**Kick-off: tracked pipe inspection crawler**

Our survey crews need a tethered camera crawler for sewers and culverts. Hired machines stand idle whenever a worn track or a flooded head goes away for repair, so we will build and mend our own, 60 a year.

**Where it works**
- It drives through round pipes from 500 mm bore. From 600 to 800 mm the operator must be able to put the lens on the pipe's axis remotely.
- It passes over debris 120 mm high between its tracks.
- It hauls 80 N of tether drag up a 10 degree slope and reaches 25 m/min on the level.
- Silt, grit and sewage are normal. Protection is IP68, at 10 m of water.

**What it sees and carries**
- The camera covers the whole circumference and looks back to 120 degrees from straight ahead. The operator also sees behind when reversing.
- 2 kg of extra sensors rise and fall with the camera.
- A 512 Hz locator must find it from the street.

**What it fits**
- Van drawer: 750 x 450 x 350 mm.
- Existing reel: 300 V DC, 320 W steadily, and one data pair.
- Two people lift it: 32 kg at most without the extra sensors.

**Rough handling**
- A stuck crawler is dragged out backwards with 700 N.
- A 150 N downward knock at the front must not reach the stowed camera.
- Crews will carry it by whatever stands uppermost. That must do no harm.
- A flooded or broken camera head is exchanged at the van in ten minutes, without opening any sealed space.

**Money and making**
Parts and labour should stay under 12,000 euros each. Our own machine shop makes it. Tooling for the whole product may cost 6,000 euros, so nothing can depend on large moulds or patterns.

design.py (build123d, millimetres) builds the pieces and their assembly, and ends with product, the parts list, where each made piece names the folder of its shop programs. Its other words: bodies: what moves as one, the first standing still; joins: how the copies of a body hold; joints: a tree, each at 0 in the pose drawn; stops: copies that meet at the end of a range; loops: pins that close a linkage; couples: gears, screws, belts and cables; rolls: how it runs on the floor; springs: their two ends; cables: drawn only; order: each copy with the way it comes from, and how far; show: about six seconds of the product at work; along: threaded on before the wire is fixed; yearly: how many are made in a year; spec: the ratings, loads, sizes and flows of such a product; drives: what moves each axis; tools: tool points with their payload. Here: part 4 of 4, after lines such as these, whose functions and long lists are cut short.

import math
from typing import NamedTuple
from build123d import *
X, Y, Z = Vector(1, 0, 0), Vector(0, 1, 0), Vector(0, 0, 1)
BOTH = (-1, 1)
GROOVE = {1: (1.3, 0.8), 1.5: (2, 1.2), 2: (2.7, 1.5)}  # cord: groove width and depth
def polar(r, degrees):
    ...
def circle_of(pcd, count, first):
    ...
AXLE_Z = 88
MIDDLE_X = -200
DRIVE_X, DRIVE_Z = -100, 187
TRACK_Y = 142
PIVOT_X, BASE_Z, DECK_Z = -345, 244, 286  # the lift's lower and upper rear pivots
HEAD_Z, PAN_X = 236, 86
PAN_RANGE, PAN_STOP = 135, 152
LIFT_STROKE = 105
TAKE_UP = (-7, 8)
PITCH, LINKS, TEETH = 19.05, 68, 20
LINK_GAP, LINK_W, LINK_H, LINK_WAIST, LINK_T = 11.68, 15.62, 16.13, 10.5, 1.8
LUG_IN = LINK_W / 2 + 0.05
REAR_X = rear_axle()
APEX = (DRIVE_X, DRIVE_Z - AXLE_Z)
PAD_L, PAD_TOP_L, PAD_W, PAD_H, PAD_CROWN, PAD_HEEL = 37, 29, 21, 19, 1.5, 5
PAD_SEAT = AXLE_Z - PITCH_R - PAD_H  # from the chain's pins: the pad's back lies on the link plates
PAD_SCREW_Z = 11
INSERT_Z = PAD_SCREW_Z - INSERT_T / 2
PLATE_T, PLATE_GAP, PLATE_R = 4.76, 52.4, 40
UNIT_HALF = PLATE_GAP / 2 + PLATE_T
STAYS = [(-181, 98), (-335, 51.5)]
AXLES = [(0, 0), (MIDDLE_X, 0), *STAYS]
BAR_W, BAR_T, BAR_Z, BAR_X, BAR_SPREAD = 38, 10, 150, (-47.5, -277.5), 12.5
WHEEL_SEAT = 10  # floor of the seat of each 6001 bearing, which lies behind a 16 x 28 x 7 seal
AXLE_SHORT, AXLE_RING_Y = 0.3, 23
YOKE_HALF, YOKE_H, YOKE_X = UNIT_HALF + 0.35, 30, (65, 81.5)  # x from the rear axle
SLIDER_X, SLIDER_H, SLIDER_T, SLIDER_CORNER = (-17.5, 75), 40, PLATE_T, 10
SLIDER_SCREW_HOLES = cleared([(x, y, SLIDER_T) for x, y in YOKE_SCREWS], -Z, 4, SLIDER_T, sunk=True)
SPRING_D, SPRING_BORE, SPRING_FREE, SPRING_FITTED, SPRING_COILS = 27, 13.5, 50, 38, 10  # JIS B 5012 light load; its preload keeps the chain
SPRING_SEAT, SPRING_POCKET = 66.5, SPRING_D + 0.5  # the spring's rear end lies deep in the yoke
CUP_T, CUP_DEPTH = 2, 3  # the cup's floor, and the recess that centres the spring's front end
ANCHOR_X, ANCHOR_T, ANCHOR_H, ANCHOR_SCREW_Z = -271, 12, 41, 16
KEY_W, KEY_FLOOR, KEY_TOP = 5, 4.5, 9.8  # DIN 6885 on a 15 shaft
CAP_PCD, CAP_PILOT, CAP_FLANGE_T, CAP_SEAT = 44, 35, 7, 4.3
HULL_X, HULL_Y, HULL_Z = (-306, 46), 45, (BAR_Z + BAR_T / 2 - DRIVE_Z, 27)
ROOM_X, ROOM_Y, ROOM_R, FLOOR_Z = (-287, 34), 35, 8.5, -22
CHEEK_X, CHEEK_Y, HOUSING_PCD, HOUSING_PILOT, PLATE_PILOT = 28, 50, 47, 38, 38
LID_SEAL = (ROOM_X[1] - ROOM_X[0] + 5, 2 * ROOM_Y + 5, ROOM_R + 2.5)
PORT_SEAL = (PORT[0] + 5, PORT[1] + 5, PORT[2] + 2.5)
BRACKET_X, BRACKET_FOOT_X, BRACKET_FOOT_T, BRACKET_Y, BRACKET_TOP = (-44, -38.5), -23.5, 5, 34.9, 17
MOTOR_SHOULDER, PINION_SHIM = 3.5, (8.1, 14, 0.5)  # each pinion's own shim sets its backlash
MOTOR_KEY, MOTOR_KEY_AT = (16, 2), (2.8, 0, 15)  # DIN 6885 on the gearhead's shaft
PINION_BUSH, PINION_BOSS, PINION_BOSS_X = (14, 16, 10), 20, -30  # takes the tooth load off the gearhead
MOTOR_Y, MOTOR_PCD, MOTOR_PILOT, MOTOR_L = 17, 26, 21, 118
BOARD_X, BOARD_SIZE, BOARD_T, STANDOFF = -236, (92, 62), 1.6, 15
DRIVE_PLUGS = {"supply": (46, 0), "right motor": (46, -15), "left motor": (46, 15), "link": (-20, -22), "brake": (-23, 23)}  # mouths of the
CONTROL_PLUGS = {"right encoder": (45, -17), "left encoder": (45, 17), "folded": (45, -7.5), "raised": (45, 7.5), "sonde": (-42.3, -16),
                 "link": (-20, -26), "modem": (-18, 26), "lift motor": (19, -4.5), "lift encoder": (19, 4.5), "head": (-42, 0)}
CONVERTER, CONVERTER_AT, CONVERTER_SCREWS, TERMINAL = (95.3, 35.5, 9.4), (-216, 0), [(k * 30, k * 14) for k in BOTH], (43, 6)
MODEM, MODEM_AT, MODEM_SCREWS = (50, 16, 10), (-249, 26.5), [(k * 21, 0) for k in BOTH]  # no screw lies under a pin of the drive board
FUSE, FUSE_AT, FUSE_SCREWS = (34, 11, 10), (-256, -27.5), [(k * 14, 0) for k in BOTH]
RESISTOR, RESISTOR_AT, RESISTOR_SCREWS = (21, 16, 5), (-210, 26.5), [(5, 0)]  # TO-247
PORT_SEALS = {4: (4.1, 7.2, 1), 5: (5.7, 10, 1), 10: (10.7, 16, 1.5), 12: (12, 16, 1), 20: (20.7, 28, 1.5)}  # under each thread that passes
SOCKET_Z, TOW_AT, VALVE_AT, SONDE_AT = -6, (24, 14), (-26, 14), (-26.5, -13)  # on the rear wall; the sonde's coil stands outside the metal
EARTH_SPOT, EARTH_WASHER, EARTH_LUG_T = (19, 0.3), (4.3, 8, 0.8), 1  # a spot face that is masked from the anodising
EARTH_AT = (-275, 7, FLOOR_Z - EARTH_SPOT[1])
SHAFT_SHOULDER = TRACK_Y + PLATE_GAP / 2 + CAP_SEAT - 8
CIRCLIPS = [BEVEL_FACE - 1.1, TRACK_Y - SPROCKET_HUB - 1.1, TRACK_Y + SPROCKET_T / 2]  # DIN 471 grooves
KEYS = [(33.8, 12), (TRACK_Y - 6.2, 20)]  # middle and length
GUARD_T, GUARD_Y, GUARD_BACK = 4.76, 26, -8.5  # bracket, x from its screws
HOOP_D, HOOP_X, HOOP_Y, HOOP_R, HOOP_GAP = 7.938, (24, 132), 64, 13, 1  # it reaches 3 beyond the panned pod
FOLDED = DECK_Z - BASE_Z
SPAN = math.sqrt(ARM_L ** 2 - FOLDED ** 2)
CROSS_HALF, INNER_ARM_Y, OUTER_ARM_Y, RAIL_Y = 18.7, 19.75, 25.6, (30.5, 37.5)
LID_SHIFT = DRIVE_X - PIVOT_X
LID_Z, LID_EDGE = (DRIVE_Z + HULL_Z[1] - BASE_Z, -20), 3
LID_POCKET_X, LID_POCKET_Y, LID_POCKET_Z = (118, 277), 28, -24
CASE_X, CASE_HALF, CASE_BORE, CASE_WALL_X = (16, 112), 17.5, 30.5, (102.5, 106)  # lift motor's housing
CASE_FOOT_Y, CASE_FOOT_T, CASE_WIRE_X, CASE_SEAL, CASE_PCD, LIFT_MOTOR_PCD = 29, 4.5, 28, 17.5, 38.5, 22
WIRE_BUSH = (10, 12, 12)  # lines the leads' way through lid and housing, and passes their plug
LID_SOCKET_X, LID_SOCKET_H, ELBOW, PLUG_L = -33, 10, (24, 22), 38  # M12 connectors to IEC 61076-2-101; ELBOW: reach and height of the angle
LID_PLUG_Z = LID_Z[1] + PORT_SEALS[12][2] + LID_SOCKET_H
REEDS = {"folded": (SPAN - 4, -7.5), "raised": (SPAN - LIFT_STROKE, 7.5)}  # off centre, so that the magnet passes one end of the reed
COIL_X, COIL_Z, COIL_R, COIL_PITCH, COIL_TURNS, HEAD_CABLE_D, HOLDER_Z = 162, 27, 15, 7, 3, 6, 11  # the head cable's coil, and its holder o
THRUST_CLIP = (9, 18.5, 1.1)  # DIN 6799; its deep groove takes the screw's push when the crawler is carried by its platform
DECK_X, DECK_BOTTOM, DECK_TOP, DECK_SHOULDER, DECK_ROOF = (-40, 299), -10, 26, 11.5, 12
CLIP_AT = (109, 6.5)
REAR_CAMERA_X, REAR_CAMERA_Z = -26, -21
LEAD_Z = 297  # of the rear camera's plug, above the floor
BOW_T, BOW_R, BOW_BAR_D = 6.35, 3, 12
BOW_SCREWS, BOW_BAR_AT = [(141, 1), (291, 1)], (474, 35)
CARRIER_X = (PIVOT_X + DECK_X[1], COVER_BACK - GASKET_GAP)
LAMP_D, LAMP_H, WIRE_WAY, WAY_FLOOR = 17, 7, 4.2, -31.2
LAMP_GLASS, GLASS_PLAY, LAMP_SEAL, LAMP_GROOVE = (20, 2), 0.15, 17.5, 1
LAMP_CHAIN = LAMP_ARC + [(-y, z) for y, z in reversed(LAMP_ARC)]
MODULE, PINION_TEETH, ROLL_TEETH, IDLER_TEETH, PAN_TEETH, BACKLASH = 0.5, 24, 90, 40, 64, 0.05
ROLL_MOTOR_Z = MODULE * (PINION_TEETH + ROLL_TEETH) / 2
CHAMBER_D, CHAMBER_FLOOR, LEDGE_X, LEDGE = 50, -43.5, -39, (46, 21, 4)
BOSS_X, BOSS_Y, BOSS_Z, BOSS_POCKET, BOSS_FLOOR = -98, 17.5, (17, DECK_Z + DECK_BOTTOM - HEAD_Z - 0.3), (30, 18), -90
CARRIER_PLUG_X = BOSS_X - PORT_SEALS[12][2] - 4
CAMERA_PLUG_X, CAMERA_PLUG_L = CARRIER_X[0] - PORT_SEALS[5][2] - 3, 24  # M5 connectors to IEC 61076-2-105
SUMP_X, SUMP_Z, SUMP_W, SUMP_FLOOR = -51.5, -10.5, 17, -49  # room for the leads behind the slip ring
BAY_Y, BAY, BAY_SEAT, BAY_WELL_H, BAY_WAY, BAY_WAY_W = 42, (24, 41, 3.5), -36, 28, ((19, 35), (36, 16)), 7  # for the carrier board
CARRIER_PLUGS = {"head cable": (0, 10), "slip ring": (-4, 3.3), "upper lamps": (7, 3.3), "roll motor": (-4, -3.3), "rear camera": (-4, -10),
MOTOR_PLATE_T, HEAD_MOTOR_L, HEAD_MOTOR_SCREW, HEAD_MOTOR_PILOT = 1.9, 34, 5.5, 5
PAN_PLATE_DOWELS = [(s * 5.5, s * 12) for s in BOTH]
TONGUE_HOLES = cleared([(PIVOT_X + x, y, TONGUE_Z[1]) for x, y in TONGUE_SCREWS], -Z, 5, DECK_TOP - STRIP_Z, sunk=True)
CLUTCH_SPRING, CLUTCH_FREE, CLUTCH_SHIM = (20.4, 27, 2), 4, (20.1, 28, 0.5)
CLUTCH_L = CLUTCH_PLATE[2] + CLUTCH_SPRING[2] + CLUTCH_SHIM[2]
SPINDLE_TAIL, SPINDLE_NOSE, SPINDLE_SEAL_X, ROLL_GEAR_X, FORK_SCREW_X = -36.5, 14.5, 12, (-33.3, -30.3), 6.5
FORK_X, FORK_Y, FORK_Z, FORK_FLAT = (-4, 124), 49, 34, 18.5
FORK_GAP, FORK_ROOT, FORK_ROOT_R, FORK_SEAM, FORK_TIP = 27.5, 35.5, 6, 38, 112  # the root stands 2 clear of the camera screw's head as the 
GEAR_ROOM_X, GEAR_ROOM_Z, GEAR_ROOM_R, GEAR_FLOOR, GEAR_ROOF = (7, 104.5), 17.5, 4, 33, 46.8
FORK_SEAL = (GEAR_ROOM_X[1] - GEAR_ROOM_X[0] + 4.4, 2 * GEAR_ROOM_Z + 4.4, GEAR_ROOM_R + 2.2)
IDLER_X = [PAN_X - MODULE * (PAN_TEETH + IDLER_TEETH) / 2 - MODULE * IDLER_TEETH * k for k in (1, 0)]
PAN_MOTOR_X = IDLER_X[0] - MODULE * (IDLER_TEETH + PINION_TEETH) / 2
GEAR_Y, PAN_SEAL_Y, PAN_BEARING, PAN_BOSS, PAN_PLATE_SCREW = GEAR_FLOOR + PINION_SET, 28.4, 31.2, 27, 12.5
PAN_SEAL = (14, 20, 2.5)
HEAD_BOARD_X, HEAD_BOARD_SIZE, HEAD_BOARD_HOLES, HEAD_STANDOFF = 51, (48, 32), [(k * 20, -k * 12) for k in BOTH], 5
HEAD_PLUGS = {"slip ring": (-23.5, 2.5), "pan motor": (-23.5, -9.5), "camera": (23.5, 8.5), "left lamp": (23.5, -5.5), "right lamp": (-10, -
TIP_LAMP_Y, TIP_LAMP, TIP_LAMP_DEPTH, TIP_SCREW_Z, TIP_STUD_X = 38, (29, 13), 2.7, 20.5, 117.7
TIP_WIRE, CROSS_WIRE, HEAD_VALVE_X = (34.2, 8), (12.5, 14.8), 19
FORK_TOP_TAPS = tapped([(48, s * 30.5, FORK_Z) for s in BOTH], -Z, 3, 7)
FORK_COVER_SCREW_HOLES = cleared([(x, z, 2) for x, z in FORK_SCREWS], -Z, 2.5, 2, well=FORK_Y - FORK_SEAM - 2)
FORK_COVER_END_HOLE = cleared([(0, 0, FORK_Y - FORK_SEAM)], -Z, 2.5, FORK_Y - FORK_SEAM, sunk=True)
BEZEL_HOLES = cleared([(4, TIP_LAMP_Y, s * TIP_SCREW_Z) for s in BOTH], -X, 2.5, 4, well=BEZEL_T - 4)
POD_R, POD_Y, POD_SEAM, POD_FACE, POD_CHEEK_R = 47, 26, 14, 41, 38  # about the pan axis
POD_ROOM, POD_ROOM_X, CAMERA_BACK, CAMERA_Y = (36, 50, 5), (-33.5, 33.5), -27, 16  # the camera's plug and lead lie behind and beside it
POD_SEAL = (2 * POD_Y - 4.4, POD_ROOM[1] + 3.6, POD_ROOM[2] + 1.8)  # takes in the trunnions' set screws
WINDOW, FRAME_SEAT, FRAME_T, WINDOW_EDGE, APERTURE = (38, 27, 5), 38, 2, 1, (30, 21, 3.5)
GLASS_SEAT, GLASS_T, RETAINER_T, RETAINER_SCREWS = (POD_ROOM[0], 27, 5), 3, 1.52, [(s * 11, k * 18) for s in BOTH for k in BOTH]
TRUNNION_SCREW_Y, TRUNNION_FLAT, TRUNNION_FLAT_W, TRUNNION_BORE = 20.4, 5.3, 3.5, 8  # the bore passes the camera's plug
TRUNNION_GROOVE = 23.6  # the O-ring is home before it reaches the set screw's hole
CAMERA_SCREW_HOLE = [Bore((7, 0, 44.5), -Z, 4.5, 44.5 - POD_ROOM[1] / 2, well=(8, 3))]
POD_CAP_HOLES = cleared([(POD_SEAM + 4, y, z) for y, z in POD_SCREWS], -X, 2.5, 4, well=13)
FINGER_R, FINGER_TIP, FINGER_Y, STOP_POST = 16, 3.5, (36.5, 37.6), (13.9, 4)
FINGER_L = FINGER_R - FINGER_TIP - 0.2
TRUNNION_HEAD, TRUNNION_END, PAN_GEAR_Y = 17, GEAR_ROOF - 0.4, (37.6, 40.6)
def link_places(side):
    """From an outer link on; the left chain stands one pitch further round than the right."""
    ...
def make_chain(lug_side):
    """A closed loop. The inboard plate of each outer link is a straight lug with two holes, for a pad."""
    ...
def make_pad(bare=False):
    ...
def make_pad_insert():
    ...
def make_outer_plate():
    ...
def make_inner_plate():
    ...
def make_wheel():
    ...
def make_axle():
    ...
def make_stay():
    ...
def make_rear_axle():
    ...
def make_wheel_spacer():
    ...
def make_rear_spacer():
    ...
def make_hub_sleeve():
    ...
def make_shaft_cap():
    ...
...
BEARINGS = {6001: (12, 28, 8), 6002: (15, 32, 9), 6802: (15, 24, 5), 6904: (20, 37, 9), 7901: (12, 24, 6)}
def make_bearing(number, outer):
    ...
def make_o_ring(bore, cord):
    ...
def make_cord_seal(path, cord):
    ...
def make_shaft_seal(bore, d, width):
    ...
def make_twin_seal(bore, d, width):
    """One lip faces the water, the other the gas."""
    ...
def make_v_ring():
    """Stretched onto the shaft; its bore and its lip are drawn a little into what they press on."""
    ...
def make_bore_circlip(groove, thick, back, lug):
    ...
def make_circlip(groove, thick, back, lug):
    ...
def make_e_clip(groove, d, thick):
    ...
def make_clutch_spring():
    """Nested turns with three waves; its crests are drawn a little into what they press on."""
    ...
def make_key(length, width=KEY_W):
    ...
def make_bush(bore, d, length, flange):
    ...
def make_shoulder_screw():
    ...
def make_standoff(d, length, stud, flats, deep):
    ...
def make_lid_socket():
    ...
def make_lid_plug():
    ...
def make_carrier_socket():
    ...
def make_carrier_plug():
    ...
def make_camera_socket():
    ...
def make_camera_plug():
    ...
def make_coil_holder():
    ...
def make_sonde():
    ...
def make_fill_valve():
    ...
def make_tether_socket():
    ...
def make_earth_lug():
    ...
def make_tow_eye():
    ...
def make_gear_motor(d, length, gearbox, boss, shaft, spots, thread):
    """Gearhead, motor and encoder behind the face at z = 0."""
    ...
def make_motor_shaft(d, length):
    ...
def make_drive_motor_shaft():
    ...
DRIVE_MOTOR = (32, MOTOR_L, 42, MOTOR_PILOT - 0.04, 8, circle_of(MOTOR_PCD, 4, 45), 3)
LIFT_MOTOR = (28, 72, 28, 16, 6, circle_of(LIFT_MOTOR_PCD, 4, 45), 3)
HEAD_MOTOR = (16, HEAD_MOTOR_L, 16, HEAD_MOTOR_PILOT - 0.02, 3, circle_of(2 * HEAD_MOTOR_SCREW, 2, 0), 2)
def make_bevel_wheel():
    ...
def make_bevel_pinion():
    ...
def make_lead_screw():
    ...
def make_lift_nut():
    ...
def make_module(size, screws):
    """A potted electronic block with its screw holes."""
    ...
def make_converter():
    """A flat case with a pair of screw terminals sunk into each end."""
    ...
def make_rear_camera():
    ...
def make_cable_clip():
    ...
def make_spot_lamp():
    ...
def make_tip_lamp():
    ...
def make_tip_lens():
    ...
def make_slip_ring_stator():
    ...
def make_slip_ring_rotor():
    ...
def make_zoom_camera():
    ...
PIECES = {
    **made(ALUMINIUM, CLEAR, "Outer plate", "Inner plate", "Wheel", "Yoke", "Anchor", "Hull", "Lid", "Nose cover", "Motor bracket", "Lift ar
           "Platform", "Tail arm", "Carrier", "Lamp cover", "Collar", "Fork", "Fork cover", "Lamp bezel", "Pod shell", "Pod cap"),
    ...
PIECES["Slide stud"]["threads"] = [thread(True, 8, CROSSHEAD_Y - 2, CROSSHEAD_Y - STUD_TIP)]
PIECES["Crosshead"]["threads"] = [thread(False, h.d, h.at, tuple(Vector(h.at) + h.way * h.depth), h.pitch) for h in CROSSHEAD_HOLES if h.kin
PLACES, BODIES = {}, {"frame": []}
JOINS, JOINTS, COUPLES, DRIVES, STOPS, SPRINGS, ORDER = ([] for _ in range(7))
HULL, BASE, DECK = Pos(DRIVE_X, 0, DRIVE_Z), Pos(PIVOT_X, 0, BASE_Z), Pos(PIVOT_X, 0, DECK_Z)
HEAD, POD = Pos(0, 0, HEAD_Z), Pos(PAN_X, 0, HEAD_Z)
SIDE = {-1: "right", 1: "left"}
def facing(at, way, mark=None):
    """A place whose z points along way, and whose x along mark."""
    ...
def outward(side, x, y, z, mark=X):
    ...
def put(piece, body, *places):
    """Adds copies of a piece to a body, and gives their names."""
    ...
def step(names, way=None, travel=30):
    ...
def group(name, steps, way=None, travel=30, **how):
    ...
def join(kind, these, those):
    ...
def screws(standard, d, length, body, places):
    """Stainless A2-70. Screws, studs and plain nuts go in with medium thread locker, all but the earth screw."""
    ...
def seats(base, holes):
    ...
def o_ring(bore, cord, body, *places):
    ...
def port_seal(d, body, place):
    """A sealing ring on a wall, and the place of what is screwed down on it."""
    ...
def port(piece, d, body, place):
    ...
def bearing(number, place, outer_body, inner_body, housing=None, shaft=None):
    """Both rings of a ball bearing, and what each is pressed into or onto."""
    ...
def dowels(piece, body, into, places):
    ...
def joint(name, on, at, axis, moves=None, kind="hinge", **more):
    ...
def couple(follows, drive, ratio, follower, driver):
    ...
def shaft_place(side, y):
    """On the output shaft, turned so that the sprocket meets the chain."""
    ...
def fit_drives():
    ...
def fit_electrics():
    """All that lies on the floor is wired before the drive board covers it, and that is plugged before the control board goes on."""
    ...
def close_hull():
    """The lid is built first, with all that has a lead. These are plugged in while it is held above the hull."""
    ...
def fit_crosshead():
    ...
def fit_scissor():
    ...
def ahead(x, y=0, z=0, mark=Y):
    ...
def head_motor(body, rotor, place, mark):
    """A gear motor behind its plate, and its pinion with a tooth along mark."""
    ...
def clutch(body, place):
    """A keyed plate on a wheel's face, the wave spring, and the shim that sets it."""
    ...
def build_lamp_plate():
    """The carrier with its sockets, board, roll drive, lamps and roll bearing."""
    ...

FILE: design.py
def build_fork():
    """The fork with its pod and pan drive, set on the spindle."""
    fork = put("Fork", "fork", HEAD)
    steps = [step(fork)]
    for s in BOTH:
        seal = put("Pan seal", "fork", POD * outward(s, 0, PAN_SEAL_Y, 0))
        join("press", seal, fork)
        steps.append(step(seal, s * Y))
    steps.append(step(put("Pod shell", "pod", POD), X, 100))
    magnet = put("Index magnet", "pod", POD * outward(1, -FINGER_L, FINGER_Y[1] - 1, 0))
    join("glue", magnet, ["Cable trunnion-1"])
    for s, piece, more in ((-1, "Gear trunnion", []), (1, "Cable trunnion", [step(magnet, Y)])):
        place = POD * outward(s, 0, 0, 0)
        trunnion = put(piece, "pod", place)
        steps += group(piece.lower(), [step(trunnion), step(bearing(6802, place * Pos(0, 0, PAN_BEARING), "fork", "pod", shaft=trunnion), -s * Y),
                                       step(o_ring(10, 1, "pod", place * Pos(0, 0, TRUNNION_GROOVE + GROOVE[1][0] / 2)), -s * Y), *more], s * Y, 40)
    right = POD * outward(-1, 0, 0, 0)
    wheel, pack = put("Pan gear", "pan wheel", right), clutch("pod", right * Pos(0, 0, PAN_GEAR_Y[1]))
    steps += [step(names, -Y) for names in (wheel, *pack, put("Spindle circlip", "pod", right * Pos(0, 0, PAN_GEAR_Y[1] + CLUTCH_L)))]
    glass, frame = put("Window", "pod", ahead(PAN_X + POD_ROOM_X[1])), put("Window frame", "pod", ahead(PAN_X + FRAME_SEAT))
    cap, retainer = put("Pod cap", "pod", POD), POD * facing((POD_ROOM_X[1], 0, 0), -X)
    camera_seal, camera_screw = port_seal(4, "pod", *seats(POD, CAMERA_SCREW_HOLE))
    join("glue", glass + frame, cap)  # bedded in polyurethane sealant
    steps += [
        screws("ISO4026", 3, 8, "pod", [POD * facing((TRUNNION_FLAT + 8, s * TRUNNION_SCREW_Y, 0), X) for s in BOTH]),
        step(put("Zoom camera", "pod", POD), X, 80),
        camera_seal, screws("ISO7380", 4, 25, "pod", [camera_screw]),
        step(put("Pod seal", "pod", ahead(PAN_X + POD_SEAM - 0.6)), X),
        *group("pod front", [step(cap), step(glass, -X), step(put("Window retainer", "pod", retainer), -X),
                             screws("ISO4762", 2.5, 5, "pod", [retainer * Pos(*at, RETAINER_T) for at in RETAINER_SCREWS]), step(frame, X)], X, 40),
        screws("ISO4762", 2.5, 10, "pod", seats(POD, POD_CAP_HOLES))]

    joint("pan", "fork", (PAN_X, 0, HEAD_Z), -Y, "pan wheel", range=[-PAN_RANGE, PAN_RANGE])
    joint("pan clutch", "pan wheel", (PAN_X, 0, HEAD_Z), -Y, "pod", range=[-PAN_STOP, PAN_STOP], holds_by=pack[0] + wheel)
    STOPS.extend({"joint": "pan clutch", "at": s * PAN_STOP, "between": ["Cable trunnion-1"] + fork} for s in BOTH)
    plate = HEAD * outward(-1, PAN_MOTOR_X, GEAR_FLOOR, 0)
    motor, pinion, motor_steps = head_motor("fork", "pan motor", plate, X.rotate(Axis.Y, 180 / PINION_TEETH))
    steps += [dowels("Plate dowel", "fork", fork, [plate * Pos(*at, -4) for at in PAN_PLATE_DOWELS]),
              *group("pan drive", [step(put("Pan motor plate", "fork", plate)), *motor_steps], -Y, 60),
              screws("ISO4762", 2.5, 5, "fork", [plate * Pos(0, s * PAN_PLATE_SCREW, MOTOR_PLATE_T) for s in BOTH]),
              dowels("Dowel", "fork", fork, [HEAD * outward(-1, x, GEAR_Y - 6.1, 0) for x in IDLER_X])]
    train = [("pan motor", pinion, PINION_TEETH)]
    for k, (name, x) in enumerate(zip(("rear idler", "front idler"), IDLER_X)):
        idler = put("Idler gear", name, HEAD * outward(-1, x, GEAR_Y, 0, X.rotate(Axis.Y, k * 180 / IDLER_TEETH)))
        joint(name, "fork", (x, -GEAR_Y, HEAD_Z), -Y)
        steps.append(step(idler, -Y))
        train.append((name, idler, IDLER_TEETH))
    train.append(("pan", wheel, PAN_TEETH))
    for follower, driver in reversed(list(zip(train, train[1:]))):
        couple(follower[0], driver[0], -driver[2] / follower[2], follower[1], driver[1])
    DRIVES.append({"joint": "pan", "by": motor, "rated": 0.45, "peak": 0.6, "speed": 34})

    def close(s):
        cover = HEAD * outward(s, 0, FORK_SEAM, 0)
        return [step(put("Fork seal", "fork", cover * Pos(sum(GEAR_ROOM_X) / 2, 0, -0.6)), s * Y), step(put("Fork cover", "fork", cover), s * Y),
                screws("ISO4762", 2.5, 8, "fork", seats(cover, FORK_COVER_SCREW_HOLES)), screws("ISO10642", 2.5, 16, "fork", seats(cover, FORK_COVER_END_HOLE))]

    for s in BOTH:
        bezel, lamp_place = HEAD * facing((FORK_X[1], 0, 0), s * Z), ahead(FORK_X[1] - TIP_LAMP_DEPTH, s * TIP_LAMP_Y, 0, Z)
        lamp = put("Tip lamp", "fork", lamp_place) + put("Tip lens", "fork", *[lamp_place * Pos(k * 6.5, 0, 7) for k in BOTH])
        join("glue", lamp[:1], fork)  # bedded in heat-conducting silicone
        steps += [step(lamp, X), step(put("Lamp bezel", "fork", bezel), X), screws("ISO4762", 2.5, 10, "fork", seats(bezel, BEZEL_HOLES)),
                  screws("ISO7380", 4, 6, "fork", [HEAD * outward(s, TIP_STUD_X, FORK_Y, 0)])]
    steps.append(screws("ISO4762", 3, 6, "fork", seats(HEAD, FORK_TOP_TAPS)))
    steps = group("fork", steps + close(-1) + port("Fill valve", 5, "fork", HEAD * Pos(HEAD_VALVE_X, 0, FORK_Z)), X)
    steps += [screws("ISO4026", 4, 12, "fork", [HEAD * facing((FORK_SCREW_X, 0, s * 22), s * Z)]) for s in BOTH]

    # The left side stays open until the slip ring's lead is drawn through; the board is plugged from there
    board = HEAD * outward(1, HEAD_BOARD_X, GEAR_FLOOR, 0)
    return steps + [step(put("Head standoff", "fork", *[board * Pos(*p) for p in HEAD_BOARD_HOLES]), Y),
                    step(put("Head board", "fork", board * Pos(0, 0, HEAD_STANDOFF)), Y),
                    screws("ISO4762", 2, 4, "fork", [board * Pos(*p, HEAD_STANDOFF + BOARD_T) for p in HEAD_BOARD_HOLES]), *close(1)]


def fit_head():
    """The head is built, filled and leak-tested on the bench. Two plugs and two screws, all outside its seals, join it to the crawler."""
    plugs = put("Carrier plug", "platform", HEAD * facing((CARRIER_PLUG_X, 0, ROLL_MOTOR_Z), -X)) + put("Camera plug", "platform", facing((CAMERA_PLUG_X, 0, LEAD_Z), -X))
    ORDER.extend(group("head", [*build_lamp_plate(), *build_fork(), step(plugs, -X)], X, 120))
    ORDER.append(screws("ISO10642", 5, 16, "platform", seats(HEAD, TONGUE_HOLES)))

def fit_track(s):
    side, out = SIDE[s], s * Y
    track, slide = f"{side} track", f"{side} tensioner"

    def at(x, y, z=0, way=1):
        """x and z from the front axle, y outward from the chain's middle; way -1 faces the hull."""
        return facing((x, s * (TRACK_Y + y), AXLE_Z + z), way * out)

    def upright(y, thick=0):
        return facing((0, s * (TRACK_Y + y) + thick / 2, AXLE_Z), -Y)

    def wheel(name, carrier, x, spacer="Wheel spacer"):
        hub = put("Wheel", name, at(x, 0))
        spacers = [[step(o_ring(10, 1, carrier, at(x, k * AXLE_RING_Y)), out, 80), step(put(spacer, carrier, at(x, 0, way=k)), out, 80)] for k in BOTH]
        joint(name, carrier, at(x, 0).position, Y)
        if x != MIDDLE_X:
            COUPLES.append({"follows": name, "drive": track, "between": hub + sprocket, "belt": chain[0]})
        bearings = [step(bearing(6001, at(x, k * WHEEL_SEAT, way=k), name, carrier, hub), k * out) for k in BOTH]
        bearings.insert(1, step(put("Hub sleeve", carrier, at(x, 0)), out, 50))
        seals = [put("Wheel seal", name, at(x, k * (WHEEL_SEAT + BEARINGS[6001][2]), way=k)) for k in BOTH]  # the hub is packed with waterproof grease
        join("press", sum(seals, []), hub)
        return [*spacers[0], *group(name, [step(hub), *bearings, step(seals[0], -out), step(seals[1], out)], out, 80), *spacers[1]]

    def slider(k):
        place = at(REAR_X, k * YOKE_HALF, way=k)
        return [step(put("Slider", slide, place), k * out), screws("ISO10642", 4, 12, slide, seats(place, SLIDER_SCREW_HOLES)),
                step(put("Thin nut", slide, place * Pos(0, 0, SLIDER_T)), k * out)]

    def fasten_plate(k):
        return [step(put("Lock nut", "frame", *[at(x, k * UNIT_HALF, z, k) for x, z in AXLES]), k * out),
                screws("ISO4762", 4, 12, "frame", [at(ANCHOR_X, k * UNIT_HALF, n * ANCHOR_SCREW_Z, k) for n in BOTH])]

    def along(x):
        return facing((x, s * TRACK_Y, AXLE_Z), X)

    sprocket, chain = put("Sprocket", track, shaft_place(s, TRACK_Y)), put(f"{side.capitalize()} chain", "frame", upright(0))
    seat, cup = REAR_X + SPRING_SEAT, REAR_X + SPRING_SEAT + SPRING_FITTED
    spring, rear_axle = put("Die spring", "frame", along(seat)), put("Rear axle", slide, at(REAR_X, 0))
    inner_plate = put("Inner plate", "frame", upright(PLATE_T / 2 - UNIT_HALF, PLATE_T))
    joint(slide, "frame", at(REAR_X, 0).position, X, kind="slide", range=TAKE_UP)
    SPRINGS.append({"copy": spring[0], "from": ["frame", along(cup).position], "to": [slide, along(seat).position]})
    ORDER.extend(group(f"{side} track frame", [
        step(inner_plate),
        step(put("Axle", "frame", at(0, 0), at(MIDDLE_X, 0)) + put("Stay", "frame", *[at(x, 0, z) for x, z in STAYS]), out),
        *group(f"{side} spring pack", [
            step(put("Anchor", "frame", Pos(ANCHOR_X, s * TRACK_Y, AXLE_Z))),
            step(put("Tension rod", "frame", along(cup + 61)), X, 80),
            step(put("Nut", "frame", along(ANCHOR_X - ANCHOR_T / 2 - 6.8)), -X, 70),
            step(put("Lock nut", "frame", along(cup + CUP_T)), -X),  # sets the preload, by a spanner through the window
            step(put("Spring cup", "frame", along(cup)), -X), step(spring, -X),
            step(put("Yoke", slide, Pos(REAR_X, s * TRACK_Y, AXLE_Z)), -X)], out, 80),
        *fasten_plate(-1), step(rear_axle, out), *slider(-1)], out, 90))
    ORDER.append(screws("ISO4762", 5, 75, "frame", [at(APEX[0] + x, -PLATE_GAP / 2, APEX[1] + z) for x, z in circle_of(HOUSING_PCD, 4, 45)]))
    ORDER.append(screws("ISO7380", 5, 16, "frame", [at(x + k * BAR_SPREAD, -PLATE_GAP / 2, BAR_Z - AXLE_Z) for x in BAR_X for k in BOTH]))
    ORDER.extend(wheel(f"{side} front wheel", "frame", 0) + wheel(f"{side} middle wheel", "frame", MIDDLE_X) + wheel(f"{side} rear wheel", slide, REAR_X, "Rear spacer"))
    STOPS.extend({"joint": slide, "at": end, "between": [f"Rear spacer-{len(PLACES['Rear spacer']) - 1}"] + inner_plate} for end in TAKE_UP)
    key = shaft_place(s, KEYS[1][0]) * facing((KEY_FLOOR, 0, 0), X, Z)
    ORDER.extend([step(put("Shaft circlip", track, shaft_place(s, CIRCLIPS[1] + 0.1)), out, 60), step(put("Sprocket key", track, key), Plane(key).z_dir),
                  step(sprocket, out, 60), step(put("Shaft circlip", track, shaft_place(s, CIRCLIPS[2])), out)])

    # The chain, closed by a connecting link, runs round with its pads; both are listed with the frame
    pad_places = [upright(0) * link * facing((0, -PAD_SEAT, s * (LUG_IN - PAD_W / 2)), -Y, s * X) for link in link_places(s)[::2]]
    pads = put("Pad", "frame", *pad_places)
    inserts = put("Pad insert", "frame", *[p * Pos(0, 0, INSERT_Z) for p in pad_places])
    join("overmould", pads, inserts)
    heads = [p * facing((k * PITCH / 2, PAD_W / 2 + LINK_T, PAD_SCREW_Z), Y) for p in pad_places for k in BOTH]
    ORDER.extend([{"put": chain, "in_place": "wound"}, *group(f"{side} pads", [step(inserts), step(pads, out)], out, 50)])
    for k in BOTH:  # from below and from above, inboard of the track
        ORDER.append({"put": screws("ISO7045", 4, 12, "frame", [h for h in heads if k * (h.position.Z - AXLE_Z) > 0])["put"], "path": [-out * 45, Z * 250 * k]})

    cap_place = at(APEX[0], PLATE_GAP / 2, APEX[1])
    cap = put("Shaft cap", "frame", cap_place)
    ORDER.extend(group(f"{side} outer plate", [
        step(cap),
        step(bearing(6001, shaft_place(s, SHAFT_SHOULDER), "frame", track, cap, [f"Output shaft-{len(PLACES['Sprocket'])}"]), -out),
        step(put("Outer plate", "frame", upright(UNIT_HALF - PLATE_T / 2, PLATE_T)), out),
        screws("ISO4762", 3, 10, "frame", [cap_place * Pos(x, y, PLATE_T) for x, y in circle_of(CAP_PCD, 4, 0)])], out))
    ORDER.extend(fasten_plate(1) + slider(1))


ORDER.append(step(put("Hull", "frame", HULL)))
fit_drives()
fit_electrics()
close_hull()
fit_crosshead()
fit_scissor()
fit_head()
for s in BOTH:
    fit_track(s)


# ================================================================ cables
def run(body, place, d, *points):
    """A cable's way through corners, which it rounds at a little over three diameters."""
    points = [(place * Pos(*p)).position for p in points]
    ways = [(b - a).normalized() for a, b in zip(points, points[1:])]
    through = [[body, points[0], ways[0]]]
    for corner, before, after in zip(points[1:], ways, ways[1:]):
        back = max(3.2 * d * math.tan(math.radians(before.get_angle(after) / 2)), d)
        through += [[body, corner - before * back, before], [body, corner + after * back, after]]
    return through + [[body, points[-1], ways[-1]]]


def lead(colour, body, place, d, *points):
    return {"d": d, "finish": f"{colour} plastic", "through": run(body, place, d, *points)}


def pair(body, place, d, across, *points):
    """Minus and plus, side by side; across is the step between them, in diameters."""
    return [lead(colour, body, place * Pos(across * s * d / 2), d, *points) for s, colour in zip(BOTH, ("black", "red"))]


def hull_cables():
    def plug(table, name, high=2.5):
        level = FLOOR_Z + (STANDOFF + BOARD_T) * (1 if table is DRIVE_PLUGS else 2)
        return BOARD_X + table[name][0], table[name][1], level + high

    def inside(colour, d, *points):
        return lead(colour, "frame", HULL, d, *points)

    def over_motors(name, *points):
        x, y, z = plug(CONTROL_PLUGS, name)
        return pair("frame", HULL, 1, Y, *[(px, y, pz) for px, pz in points], (motor_end, y, 22), (x + 8, y, z), (x, y, z))

    def terminal(end, side, high=0):
        return CONVERTER_AT[0] + end * TERMINAL[0], side * TERMINAL[1], FLOOR_Z + CONVERTER[2] + high

    def service_loop(x, y, end, reach):
        """Down through the lid, and out and back under it, so that the lid can be lifted by 100."""
        return (x, y, 24), (x + reach, y - 5, 24), (x + reach, y + 6, 21.5), (*end[:2], 21.5), end

    socket, motor_end, lid = HULL_X[0] + 18 - PORT_SEALS[20][2], BRACKET_X[0] - MOTOR_L, BASE_Z - DRIVE_Z
    under, beside, behind = FLOOR_Z + STANDOFF - 3, ROOM_Y - 1.7, ROOM_X[0] + 2.5  # ways round the boards
    supply, brake = (plug(DRIVE_PLUGS, name) for name in ("supply", "brake"))
    modem, sonde = (plug(CONTROL_PLUGS, name, 5) for name in ("modem", "sonde"))
    link, upper_link = (plug(table, "link", 5) for table in (DRIVE_PLUGS, CONTROL_PLUGS))
    between, above, resistor_x = link[2] + 7.4, upper_link[2] + 6.5, RESISTOR_AT[0] - 8
    reed_z, lug_z, fuse_x = lid + LID_POCKET_Z - 2.5, FLOOR_Z + 2, [FUSE_AT[0] + k * FUSE[0] / 2 for k in BOTH]
    lift_end, bush_x, socket_x = (x - LID_SHIFT for x in (CASE_WALL_X[0] - LIFT_MOTOR[1], CASE_WIRE_X - 2.5, LID_SOCKET_X))
    cables = [
        inside("red", 2, (socket, -3, under), (socket + 7, -3, under), (fuse_x[0] + 4, -10, -14), (fuse_x[0] + 4, FUSE_AT[1] + FUSE[1] / 2, -14)),
        inside("red", 2, (fuse_x[1], FUSE_AT[1], -13.5), (fuse_x[1] + 10, FUSE_AT[1], under), (fuse_x[1] + 10, -TERMINAL[1], under), (-250, -TERMINAL[1], under), terminal(-1, -1)),
        inside("black", 2, (socket, 1, under), (socket + 7, 1, under), (-266, TERMINAL[1], under), terminal(-1, 1)),
        inside("yellow green", 1.6, (socket, -5, -13), (socket + 6, -5, -13), (EARTH_AT[0], -11, lug_z), (EARTH_AT[0], EARTH_AT[1] - 9, lug_z)),
        inside("grey", 1.5, (socket, 5, under), (socket + 6, 5, under), (-267, 11, -14), (-267, MODEM_AT[1] - MODEM[1] / 2, -14)),
        *[inside(colour, 2, terminal(1, s, -2), (*terminal(1, s)[:2], supply[2]), (supply[0], 2.5 * s, supply[2])) for s, colour in zip(BOTH, ("black", "red"))],
        *pair("frame", HULL, 1.5, Y, (resistor_x, beside, FLOOR_Z + RESISTOR[2]), (resistor_x, beside, between), (-270, brake[1], between), (-270, *brake[1:]), brake),
        inside("grey", 1, link, (*link[:2], between), (link[0], -beside, between), (link[0], -beside, above), (*upper_link[:2], above), upper_link),
        inside("grey", 1, (modem[0], beside, FLOOR_Z + MODEM[2]), (modem[0], beside, above), (*modem[:2], above), modem),
        *pair("frame", HULL, 1, Y, (HULL_X[0] + 12 - PORT_SEALS[10][2], *SONDE_AT), (behind, *SONDE_AT), (behind, sonde[1], above), (*sonde[:2], above), sonde),
        inside("grey", 1, (lift_end, 2, lid - 4), (bush_x, 2, lid - 4), *service_loop(bush_x, 2, plug(CONTROL_PLUGS, "lift encoder", 5), 55)),
        *pair("frame", HULL, 1.3, Y, (lift_end, -1, lid - 4), (bush_x, -1, lid - 4), *service_loop(bush_x, -1, plug(CONTROL_PLUGS, "lift motor", 5), 55)),
        inside("grey", 1, (socket_x, 0, lid + LID_Z[1] - 6), *service_loop(socket_x, 0, plug(CONTROL_PLUGS, "head", 5), 50)),
        *over_motors("folded", (REEDS["folded"][0] - 7 - LID_SHIFT, reed_z), (-45, reed_z), (-62, 22)),
        *over_motors("raised", (REEDS["raised"][0] - 7 - LID_SHIFT, reed_z), (-100, reed_z), (-117, 22))]
    for s in BOTH:
        power, encoder = plug(DRIVE_PLUGS, f"{SIDE[s]} motor"), plug(CONTROL_PLUGS, f"{SIDE[s]} encoder")
        cables += [*pair("frame", HULL, 2.5, 2 * Y, (motor_end, *power[1:]), power),
                   inside("grey", 1, (motor_end, encoder[1], 10), (motor_end - 8, encoder[1], 10), (encoder[0] + 8, *encoder[1:]), encoder)]

    # The head cable leaves the lid at the inner arms' pivot and rises with them to its holder. The coil beyond gives 80 of its 280 at full lift
    outlet, held = LID_PLUG_Z + ELBOW[1], FOLDED / 2 + HOLDER_Z
    coil = [["inner arms" if k <= 4 * COIL_TURNS else "platform", BASE.position + Vector(COIL_X, 0, COIL_Z) + Vector(COIL_PITCH * k / 8, *polar(COIL_R, 45 * k + 180)),
             Vector(COIL_PITCH, *polar(2 * math.pi * COIL_R, 45 * k + 270)).normalized()] for k in range(8 * COIL_TURNS + 1)]
    return cables + [{"d": HEAD_CABLE_D, "finish": "black rubber", "through": [
        *run("frame", BASE, HEAD_CABLE_D, (LID_SOCKET_X + ELBOW[0] - 4, 0, outlet), (LID_SOCKET_X + ELBOW[0], 0, outlet)),
        *run("inner arms", BASE, HEAD_CABLE_D, (26, 0, COIL_Z), (100, 0, held), (SPAN / 2 + 8.5, 0, held)), *coil,
        *run("platform", HEAD, HEAD_CABLE_D, (CARRIER_PLUG_X - PLUG_L, 0, ROLL_MOTOR_Z), (CARRIER_PLUG_X - PLUG_L + 4, 0, ROLL_MOTOR_Z))]}]


def motor_leads(body, *points):
    return lead("grey", body, HEAD, 1, *points), *pair(body, HEAD, 0.9, Z, *points)


def carrier_cables():
    def to_board(name):
        y, z = CARRIER_PLUGS[name]
        return (top, BAY_Y + y, z), (BAY_SEAT + BOARD_T + 5, BAY_Y + y, z)

    def by_bay_way(name, y, z):
        return (top, y, z), (top, *BAY_WAY[0]), (top, *BAY_WAY[1]), *to_board(name)

    way, top, clip_y, lead_z = WAY_FLOOR + 3.5, CARRIER_X[1] - 1.5, 8 - RAIL_Y[0], LEAD_Z - DECK_Z
    motor_end, sump = LEDGE_X - HEAD_MOTOR_L, SUMP_FLOOR + 3
    spots = [Vector(way, y, z) for y, z in LAMP_CHAIN]
    cables = [
        lead("grey", "platform", HEAD, 1, (BOSS_X + 6, 0, ROLL_MOTOR_Z), (BOSS_FLOOR + 2, 0, ROLL_MOTOR_Z), (motor_end - 6, 8.5, 35.3), *by_bay_way("head cable", 8.5, 35.3)),
        *motor_leads("platform", (motor_end, 0, ROLL_MOTOR_Z), (motor_end - 5, 0, ROLL_MOTOR_Z), (motor_end - 5, 6.5, 36), *by_bay_way("roll motor", 6.5, 36)),
        lead("orange", "platform", HEAD, 1, (LEDGE_X - 2, 0, 0), (sump, 0, 0), (sump, 7, 21), (sump, 11.5, 27), (sump, 10.5, 34.7), *by_bay_way("slip ring", 10.5, 34.7)),
        lead("grey", "platform", HEAD, 1, (CARRIER_X[0] + 5, 0, LEAD_Z - HEAD_Z), (top, 0, LEAD_Z - HEAD_Z), *by_bay_way("rear camera", 0, 37.5)),
        # The rear camera's lead snakes under the platform's roof: the head is drawn 25 forward to reach its plug
        lead("black", "platform", DECK, 3, (REAR_CAMERA_X + 13, clip_y, 9.5), (40, clip_y, 9.5), (85, clip_y, CLIP_AT[1]), (120, clip_y, CLIP_AT[1]), (130, -10, 9.5),
             *[(146 + 20 * k, 13 * (-1) ** k, 15) for k in range(5)], (245, 0, lead_z), (CAMERA_PLUG_X - CAMERA_PLUG_L + 3 - PIVOT_X, 0, lead_z))]
    for name, spot, inward in (("lower lamp", spots[0], Z), ("upper lamps", spots[1], -Z)):
        cables += pair("platform", HEAD, 0.9, Y, spot + inward * LAMP_D / 2, *to_board(name))
    for a, b in zip(spots[1:], spots[2:]):  # five of the spot lamps are looped one to the next
        rim = (b - a).normalized() * LAMP_D / 2
        cables += pair("platform", HEAD, 0.9, X, a + rim, b - rim)
    return cables


def head_cables():
    def plug(name):
        return HEAD_BOARD_X + HEAD_PLUGS[name][0], top, -HEAD_PLUGS[name][1]

    top, lamp_back, beside = GEAR_FLOOR + HEAD_STANDOFF + BOARD_T + 2, FORK_X[1] - TIP_LAMP_DEPTH, CAMERA_Y + 1
    in_pod = run("pod", POD, 1, (CAMERA_BACK, 0, 0), (CAMERA_BACK - 4.5, 0, 0), (CAMERA_BACK - 4.5, beside, 0), (0, beside, 0), (0, POD_Y, 0))
    return [
        lead("orange", "fork", HEAD, 2, (LEDGE_X + 33, 0, 0), (0, 0, 0), (9, 3, 0), (20, 3, 0), (20, *plug("slip ring")[1:]), plug("slip ring")),
        *motor_leads("fork", (PAN_MOTOR_X - 1, HEAD_MOTOR_L - GEAR_FLOOR, 4), (PAN_MOTOR_X - 1, top, 7), plug("pan motor")),
        *pair("fork", HEAD, 0.9, Z, (lamp_back, TIP_WIRE[0], -TIP_WIRE[1]), (102, TIP_WIRE[0], -TIP_WIRE[1]), (102, top, -TIP_WIRE[1]),
              (91, *plug("left lamp")[1:]), plug("left lamp")),
        *pair("fork", HEAD, 0.9, Z, (lamp_back, -TIP_WIRE[0], TIP_WIRE[1]), (102, -TIP_WIRE[0], TIP_WIRE[1]), (94, -TIP_WIRE[0], CROSS_WIRE[1]),
              (44, -TIP_WIRE[0], CROSS_WIRE[1]), (32, -40, CROSS_WIRE[1]), (CROSS_WIRE[0], -40, CROSS_WIRE[1]), (CROSS_WIRE[0], top, CROSS_WIRE[1]), plug("right lamp")),
        {"d": 1, "finish": "black plastic", "through": in_pod + run("fork", HEAD, 1, (PAN_X, PAN_BEARING + 3, 0), (PAN_X, top, 0), (82, *plug("camera")[1:]), plug("camera"))}]


def copies(piece, part):
    return [place * part for place in PLACES[piece]]


if __name__ == "__main__":
    assembly = Compound(children=[
        *copies("Anchor", make_anchor()),  # Anchor
        *copies("Arm ring", make_arm_ring()),  # Arm ring
        *copies("Arm spacer", make_arm_spacer()),  # Arm spacer
        *copies("Arm tube", make_arm_tube()),  # Arm tube
        *copies("Axle", make_axle()),  # Axle
        *copies("Axle housing", make_axle_housing()),  # Axle housing
        *copies("Bow bar", make_bow_bar()),  # Bow bar
        *copies("Bow plate", make_bow_plate()),  # Bow plate
        *copies("Cable trunnion", make_cable_trunnion()),  # Cable trunnion
        *copies("Carrier", make_carrier()),  # Carrier
        *copies("Carrier board", make_carrier_board()),  # Carrier board
        *copies("Clutch plate", make_clutch_plate()),  # Clutch plate
        *copies("Collar", make_collar()),  # Collar
        *copies("Control board", make_control_board()),  # Control board
        *copies("Coupling", make_coupling()),  # Coupling
        *copies("Cross bar", make_cross_bar()),  # Cross bar
        *copies("Crosshead", make_crosshead()),  # Crosshead
        *copies("Drive board", make_drive_board()),  # Drive board
        *copies("Fork", make_fork()),  # Fork
        *copies("Fork cover", make_fork_cover()),  # Fork cover
        *copies("Gear trunnion", make_gear_trunnion()),  # Gear trunnion
        *copies("Guard bracket", make_guard_bracket()),  # Guard bracket
        *copies("Guard hoop", make_guard_hoop()),  # Guard hoop
        *copies("Head board", make_head_board()),  # Head board
        *copies("Hub sleeve", make_hub_sleeve()),  # Hub sleeve
        *copies("Hull", make_hull()),  # Hull
        *copies("Idler gear", make_idler_gear()),  # Idler gear
        *copies("Inner plate", make_inner_plate()),  # Inner plate
        *copies("Lamp bezel", make_lamp_bezel()),  # Lamp bezel
        *copies("Lamp cover", make_lamp_cover()),  # Lamp cover
        *copies("Lamp gasket", make_lamp_gasket()),  # Lamp gasket
        *copies("Lid", make_lid()),  # Lid
        *copies("Lift arm", make_lift_arm()),  # Lift arm
        *copies("Lift cap", make_lift_cap()),  # Lift cap
        *copies("Lift housing", make_lift_housing()),  # Lift housing
        *copies("Lift nose", make_lift_nose()),  # Lift nose
        *copies("Motor bracket", make_motor_bracket()),  # Motor bracket
        *copies("Nose cover", make_nose_cover()),  # Nose cover
        *copies("Outer plate", make_outer_plate()),  # Outer plate
        *copies("Output shaft", make_output_shaft()),  # Output shaft
        *copies("Pad", make_pad()),  # Pad
        *copies("Pad insert", make_pad_insert()),  # Pad insert
        *copies("Pan gear", make_pan_gear()),  # Pan gear
        *copies("Pan motor plate", make_pan_motor_plate()),  # Pan motor plate
        *copies("Pinion", make_pinion()),  # Pinion
        *copies("Pivot pin", make_pivot_pin()),  # Pivot pin
        *copies("Platform", make_platform()),  # Platform
        *copies("Pod cap", make_pod_cap()),  # Pod cap
        *copies("Pod shell", make_pod_shell()),  # Pod shell
        *copies("Rear axle", make_rear_axle()),  # Rear axle
        *copies("Rear spacer", make_rear_spacer()),  # Rear spacer
        *copies("Roll gear", make_roll_gear()),  # Roll gear
        *copies("Roll motor plate", make_roll_motor_plate()),  # Roll motor plate
        *copies("Seal guard", make_seal_guard()),  # Seal guard
        *copies("Shaft cap", make_shaft_cap()),  # Shaft cap
        *copies("Slide axle", make_slide_axle()),  # Slide axle
        *copies("Slide stud", make_slide_stud()),  # Slide stud
        *copies("Slider", make_slider()),  # Slider
        *copies("Spindle", make_spindle()),  # Spindle
        *copies("Spring cup", make_spring_cup()),  # Spring cup
        *copies("Sprocket", make_sprocket()),  # Sprocket
        *copies("Stay", make_stay()),  # Stay
        *copies("Tail arm", make_tail_arm()),  # Tail arm
        *copies("Thrust sleeve", make_thrust_sleeve()),  # Thrust sleeve
        *copies("Top strip", make_top_strip()),  # Top strip
        *copies("Wheel", make_wheel()),  # Wheel
        *copies("Wheel spacer", make_wheel_spacer()),  # Wheel spacer
        *copies("Window frame", make_window_frame()),  # Window frame
        *copies("Window retainer", make_window_retainer()),  # Window retainer
        *copies("Yoke", make_yoke()),  # Yoke
        *copies("Arm bush", make_bush(8.04, 10, 5.5, 15)),  # Arm bush
        *copies("Axle seal", make_shaft_seal(17, 35, 7)),  # Axle seal
        *copies("Bearing 6001 inner", make_bearing(6001, False)),  # Bearing 6001 inner
        *copies("Bearing 6001 outer", make_bearing(6001, True)),  # Bearing 6001 outer
        *copies("Bearing 6002 inner", make_bearing(6002, False)),  # Bearing 6002 inner
        *copies("Bearing 6002 outer", make_bearing(6002, True)),  # Bearing 6002 outer
        *copies("Bearing 6802 inner", make_bearing(6802, False)),  # Bearing 6802 inner
        *copies("Bearing 6802 outer", make_bearing(6802, True)),  # Bearing 6802 outer
        *copies("Bearing 6904 inner", make_bearing(6904, False)),  # Bearing 6904 inner
        *copies("Bearing 6904 outer", make_bearing(6904, True)),  # Bearing 6904 outer
        *copies("Bearing 7901 inner", make_bearing(7901, False)),  # Bearing 7901 inner
        *copies("Bearing 7901 outer", make_bearing(7901, True)),  # Bearing 7901 outer
        *copies("Bevel key", make_key(KEYS[0][1])),  # Bevel key
        *copies("Bevel pinion", make_bevel_pinion()),  # Bevel pinion
        *copies("Bevel wheel", make_bevel_wheel()),  # Bevel wheel
        *copies("Board standoff", make_standoff(3, STANDOFF, 6, 5.5, 7)),  # Board standoff
        *copies("Bracket dowel", make_pin(3, 10)),  # Bracket dowel
        *copies("Brake resistor", make_module(RESISTOR, RESISTOR_SCREWS)),  # Brake resistor
        *copies("Button screw M3x6", make_screw("ISO7380", 3, 6)),  # Button screw M3x6
        *copies("Button screw M4x12", make_screw("ISO7380", 4, 12)),  # Button screw M4x12
        *copies("Button screw M4x25", make_screw("ISO7380", 4, 25)),  # Button screw M4x25
        *copies("Button screw M4x6", make_screw("ISO7380", 4, 6)),  # Button screw M4x6
        *copies("Button screw M5x12", make_screw("ISO7380", 5, 12)),  # Button screw M5x12
        *copies("Button screw M5x16", make_screw("ISO7380", 5, 16)),  # Button screw M5x16
        *copies("Cable clip", make_cable_clip()),  # Cable clip
        *copies("Camera plug", make_camera_plug()),  # Camera plug
        *copies("Camera socket", make_camera_socket()),  # Camera socket
        *copies("Cap screw M2.5x10", make_screw("ISO4762", 2.5, 10)),  # Cap screw M2.5x10
        *copies("Cap screw M2.5x5", make_screw("ISO4762", 2.5, 5)),  # Cap screw M2.5x5
        *copies("Cap screw M2.5x6", make_screw("ISO4762", 2.5, 6)),  # Cap screw M2.5x6
        *copies("Cap screw M2.5x8", make_screw("ISO4762", 2.5, 8)),  # Cap screw M2.5x8
        *copies("Cap screw M2x4", make_screw("ISO4762", 2, 4)),  # Cap screw M2x4
        *copies("Cap screw M2x5", make_screw("ISO4762", 2, 5)),  # Cap screw M2x5
        *copies("Cap screw M3x10", make_screw("ISO4762", 3, 10)),  # Cap screw M3x10
        *copies("Cap screw M3x14", make_screw("ISO4762", 3, 14)),  # Cap screw M3x14
        *copies("Cap screw M3x16", make_screw("ISO4762", 3, 16)),  # Cap screw M3x16
        *copies("Cap screw M3x20", make_screw("ISO4762", 3, 20)),  # Cap screw M3x20
        *copies("Cap screw M3x30", make_screw("ISO4762", 3, 30)),  # Cap screw M3x30
        *copies("Cap screw M3x6", make_screw("ISO4762", 3, 6)),  # Cap screw M3x6
        *copies("Cap screw M4x10", make_screw("ISO4762", 4, 10)),  # Cap screw M4x10
        *copies("Cap screw M4x12", make_screw("ISO4762", 4, 12)),  # Cap screw M4x12
        *copies("Cap screw M4x6", make_screw("ISO4762", 4, 6)),  # Cap screw M4x6
        *copies("Cap screw M4x8", make_screw("ISO4762", 4, 8)),  # Cap screw M4x8
        *copies("Cap screw M5x10", make_screw("ISO4762", 5, 10)),  # Cap screw M5x10
        *copies("Cap screw M5x20", make_screw("ISO4762", 5, 20)),  # Cap screw M5x20
        *copies("Cap screw M5x75", make_screw("ISO4762", 5, 75)),  # Cap screw M5x75
        *copies("Carrier plug", make_carrier_plug()),  # Carrier plug
        *copies("Carrier socket", make_carrier_socket()),  # Carrier socket
        *copies("Clutch shim", make_ring(*CLUTCH_SHIM)),  # Clutch shim
        *copies("Clutch spring", make_clutch_spring()),  # Clutch spring
        *copies("Coil holder", make_coil_holder()),  # Coil holder
        *copies("Converter", make_converter()),  # Converter
        *copies("Cross pin", make_pin(3, 10)),  # Cross pin
        *copies("Die spring", make_die_spring()),  # Die spring
        *copies("Dowel", make_pin(4, 14)),  # Dowel
        *copies("Drive motor", make_gear_motor(*DRIVE_MOTOR)),  # Drive motor
        *copies("Drive motor shaft", make_drive_motor_shaft()),  # Drive motor shaft
        *copies("Earth lug", make_earth_lug()),  # Earth lug
        *copies("Earth washer", make_ring(*EARTH_WASHER)),  # Earth washer
        *copies("End bush", make_bush(10.04, 12, 5.5, 15)),  # End bush
        *copies("Fill valve", make_fill_valve()),  # Fill valve
        *copies("Fork seal", make_cord_seal(FORK_SEAL, 1.5)),  # Fork seal
        *copies("Fuse holder", make_module(FUSE, FUSE_SCREWS)),  # Fuse holder
        *copies("Head motor", make_gear_motor(*HEAD_MOTOR)),  # Head motor
        *copies("Head motor shaft", make_motor_shaft(3, 12)),  # Head motor shaft
        *copies("Head standoff", make_standoff(2, HEAD_STANDOFF, 3, 4, 3.5)),  # Head standoff
        *copies("Housing circlip", make_bore_circlip(37, 1.5, 3.4, 5.4)),  # Housing circlip
        *copies("Index magnet", make_ring(0, 3, 1)),  # Index magnet
        *copies("Lamp glass", make_ring(0, *LAMP_GLASS)),  # Lamp glass
        *copies("Lead screw", make_lead_screw()),  # Lead screw
        *copies("Left chain", make_chain(1)),  # Left chain
        *copies("Lid plug", make_lid_plug()),  # Lid plug
        *copies("Lid seal", make_cord_seal(LID_SEAL, 2)),  # Lid seal
        *copies("Lid socket", make_lid_socket()),  # Lid socket
        *copies("Lift motor", make_gear_motor(*LIFT_MOTOR)),  # Lift motor
        *copies("Lift motor shaft", make_motor_shaft(6, 16)),  # Lift motor shaft
        *copies("Lift nut", make_lift_nut()),  # Lift nut
        *copies("Lift seal", make_shaft_seal(12, 22, 5)),  # Lift seal
        *copies("Lock nut", make_m8_nut(6.8, 2.4)),  # Lock nut
        *copies("Magnet", make_ring(0, 6, 3)),  # Magnet

        *copies("Modem", make_module(MODEM, MODEM_SCREWS)),  # Modem
        *copies("Motor key", make_key(*MOTOR_KEY)),  # Motor key
        *copies("Nose circlip", make_bore_circlip(23, 1, 2.5, 4.2)),  # Nose circlip
        *copies("Nose seal", make_cord_seal(PORT_SEAL, 2)),  # Nose seal
        *copies("Nut", make_m8_nut(6.8)),  # Nut
        *copies("Pan screw M4x12", make_screw("ISO7045", 4, 12)),  # Pan screw M4x12
        *copies("Pan seal", make_twin_seal(*PAN_SEAL)),  # Pan seal
        *copies("Pin circlip", make_circlip(9.6, 1, 1.8, 3.3)),  # Pin circlip
        *copies("Pinion bush", make_ring(*PINION_BUSH)),  # Pinion bush
        *copies("Pinion shim", make_ring(*PINION_SHIM)),  # Pinion shim
        *copies("Plate dowel", make_pin(2, 6)),  # Plate dowel
        *copies("Pod seal", make_cord_seal(POD_SEAL, 1.5)),  # Pod seal
        *copies("Port seal M10", make_ring(*PORT_SEALS[10])),  # Port seal M10
        *copies("Port seal M12", make_ring(*PORT_SEALS[12])),  # Port seal M12
        *copies("Port seal M20", make_ring(*PORT_SEALS[20])),  # Port seal M20
        *copies("Port seal M4", make_ring(*PORT_SEALS[4])),  # Port seal M4
        *copies("Port seal M5", make_ring(*PORT_SEALS[5])),  # Port seal M5
        *copies("Rear camera", make_rear_camera()),  # Rear camera
        *copies("Reed switch", make_module((23, 14, 5), [])),  # Reed switch
        *copies("Right chain", make_chain(-1)),  # Right chain
        *copies("Roll seal", make_twin_seal(25, 37, 5)),  # Roll seal
        *copies("Rotor pin", make_pin(2, 6)),  # Rotor pin
        *copies("Screw circlip", make_e_clip(*THRUST_CLIP)),  # Screw circlip
        *copies("Seal ring 10x1", make_o_ring(10, 1)),  # Seal ring 10x1
        *copies("Seal ring 14x1.5", make_o_ring(14, 1.5)),  # Seal ring 14x1.5
        *copies("Seal ring 16x1.5", make_o_ring(16, 1.5)),  # Seal ring 16x1.5
        *copies("Seal ring 19.5x1.5", make_o_ring(19.5, 1.5)),  # Seal ring 19.5x1.5
        *copies("Seal ring 28x1.5", make_o_ring(28, 1.5)),  # Seal ring 28x1.5
        *copies("Seal ring 35.5x1.5", make_o_ring(35.5, 1.5)),  # Seal ring 35.5x1.5
        *copies("Seal ring 47.5x1.5", make_o_ring(47.5, 1.5)),  # Seal ring 47.5x1.5
        *copies("Set screw M2x3", make_screw("ISO4026", 2, 3)),  # Set screw M2x3
        *copies("Set screw M3x8", make_screw("ISO4026", 3, 8)),  # Set screw M3x8
        *copies("Set screw M4x12", make_screw("ISO4026", 4, 12)),  # Set screw M4x12
        *copies("Set screw M4x5", make_screw("ISO4026", 4, 5)),  # Set screw M4x5
        *copies("Shaft circlip", make_circlip(14.3, 1, 2.2, 3.6)),  # Shaft circlip
        *copies("Shoulder screw", make_shoulder_screw()),  # Shoulder screw
        *copies("Slip ring rotor", make_slip_ring_rotor()),  # Slip ring rotor
        *copies("Slip ring stator", make_slip_ring_stator()),  # Slip ring stator
        *copies("Slot bush", make_bush(10.04, 12, 7, 18)),  # Slot bush
        *copies("Sonde", make_sonde()),  # Sonde
        *copies("Spindle circlip", make_circlip(19, 1.2, 2.6, 4)),  # Spindle circlip
        *copies("Spot lamp", make_spot_lamp()),  # Spot lamp
        *copies("Sprocket key", make_key(KEYS[1][1])),  # Sprocket key
        *copies("Sunk screw M2.5x16", make_screw("ISO10642", 2.5, 16)),  # Sunk screw M2.5x16
        *copies("Sunk screw M3x8", make_screw("ISO10642", 3, 8)),  # Sunk screw M3x8
        *copies("Sunk screw M4x10", make_screw("ISO10642", 4, 10)),  # Sunk screw M4x10
        *copies("Sunk screw M4x12", make_screw("ISO10642", 4, 12)),  # Sunk screw M4x12
        *copies("Sunk screw M5x16", make_screw("ISO10642", 5, 16)),  # Sunk screw M5x16
        *copies("Tension rod", make_tension_rod()),  # Tension rod
        *copies("Tether socket", make_tether_socket()),  # Tether socket
        *copies("Thin nut", make_m8_nut(4)),  # Thin nut
        *copies("Tip lamp", make_tip_lamp()),  # Tip lamp
        *copies("Tip lens", make_tip_lens()),  # Tip lens
        *copies("Tow eye", make_tow_eye()),  # Tow eye
        *copies("V-ring seal", make_v_ring()),  # V-ring seal
        *copies("Washer", make_ring(8.4, 16, 1.6)),  # Washer
        *copies("Wheel seal", make_shaft_seal(16, 28, 7)),  # Wheel seal
        *copies("Window", make_window()),  # Window
        *copies("Wire bush", make_ring(*WIRE_BUSH)),  # Wire bush
        *copies("Zoom camera", make_zoom_camera()),  # Zoom camera
    ])

product = {
    "name": "Tracked pipe inspection crawler",
    "yearly": 60,
    "pieces": PIECES,
    "bodies": BODIES,
    "joins": JOINS,
    "joints": JOINTS,
    "stops": STOPS,
    "loops": [{"between": ["outer arms", "crosshead"], "at": [PIVOT_X + SPAN, 0, BASE_Z], "axis": Y},
              {"between": ["platform", "inner arms"], "type": "slot", "at": [PIVOT_X + SPAN, 0, DECK_Z], "axis": Y, "along": X}],
    "couples": COUPLES,
    "springs": SPRINGS,
    "drives": DRIVES,
    "tools": [{"on": "Pod cap-1", "at": [PAN_X + POD_FACE, 0, HEAD_Z], "payload_kg": 0},
              {"on": "Platform-1", "at": [PIVOT_X + SPAN / 2, 0, DECK_Z + DECK_TOP], "payload_kg": 2}],
    "rolls": {"along": X, "wheels": []},
    # Rails: 300 V DC 1.8 A from the tether by a 3.15 A fuse to the converter; the hull is earthed on bare metal, between serrated washers;
    #   24 V 20 A from the converter to the drive board, which takes 12 A, briefly 18, behind its 15 A fuse;
    #   above 27 V its chopper turns what the motors feed back into heat, in the brake resistor on the hull's floor (10 A, 100 W steadily);
    #   24 V behind a 4 A fuse by the link cable to the control board; 12 V 2 A, 5 V 1 A and 3.3 V 0.25 A from its regulators;
    #   24 V behind a 1 A fuse and 12 V behind a 2 A fuse by the coiled head cable to the carrier board; 3.3 V 0.1 A there and on the head board.
    # Head cable, pin for pin from board to board: 1 and 2 12 V, 3 and 4 ground, 5 and 6 commands, 7 and 8 video, 9 and 10 rear video, 11 ground, 12 24 V.
    # Track motors, 5.2 A, chopped at 7.8 A: a DRV8245 each on the drive board, by their own leads and XT30 plugs. Their encoders: control board, by flat cables.
    # Lift motor, 0.9 A, peak 1.25 A, and its encoder: DRV8871 on the control board, by two leads and a flat cable through the lid.
    # Reed switches (folded, raised), sonde and modem: control board, by their own leads.
    # Roll motor, 0.3 A, and its encoder: DRV8871 on the carrier board; spot lamps, 0.75 A: its MOSFET; rear camera and slip ring: its sockets.
    # Pan motor, 0.3 A, and its encoder: DRV8871 on the head board; tip lamps, 0.35 A: its MOSFET; zoom camera, with its serial line: by the hollow trunnion.
    #   The head board has its 12 V, commands and video by the slip ring. Behind the clutches, its tilt sensor reads the roll and its Hall switch zeroes the pan.
    # Hull and head are filled with dry nitrogen to 0.5 bar; a pressure sensor on the control board and one on the head board watch for leaks.
    # There are no brakes or fans: the tether's reel draws the unpowered crawler back, but can't hold it on a slope once it has climbed away from the reel.
    #   The stop button is on the console and cuts the tether's supply; the controller's watchdog stops all bridges if the link fails.
    "cables": hull_cables() + carrier_cables() + head_cables(),
    "order": ORDER,
    "show": [{"light": True, "seconds": 0.3},
             {"move": {"left track": 360, "right track": 360, "roll": TEETH * PITCH}, "seconds": 1.5, "steady": True},
             {"move": {"lift": LIFT_STROKE}, "seconds": 1.5},
             {"move": {"pan": 90}, "seconds": 0.8},
             {"move": {"head roll": 360}, "seconds": 2, "steady": True},
             {"move": {"pan": 0, "lift": 0}, "seconds": 1.2}],
    "spec": {"grams": 25800, "volts": 300, "watts": 320, "ip": 68,
             "loads": [{"on": "Guard hoop-1", "newtons": 150, "way": -Z, "at": [HOOP_X[1], 0, BAR_Z + (BAR_T + GUARD_T) / 2]},
                       {"on": "Bow bar-1", "newtons": 150, "way": -Z, "at": [PIVOT_X + BOW_BAR_AT[0], 0, DECK_Z + BOW_BAR_AT[1] + BOW_BAR_D / 2]},
                       {"on": "Tow eye-1", "newtons": 700, "way": -X}]},
}
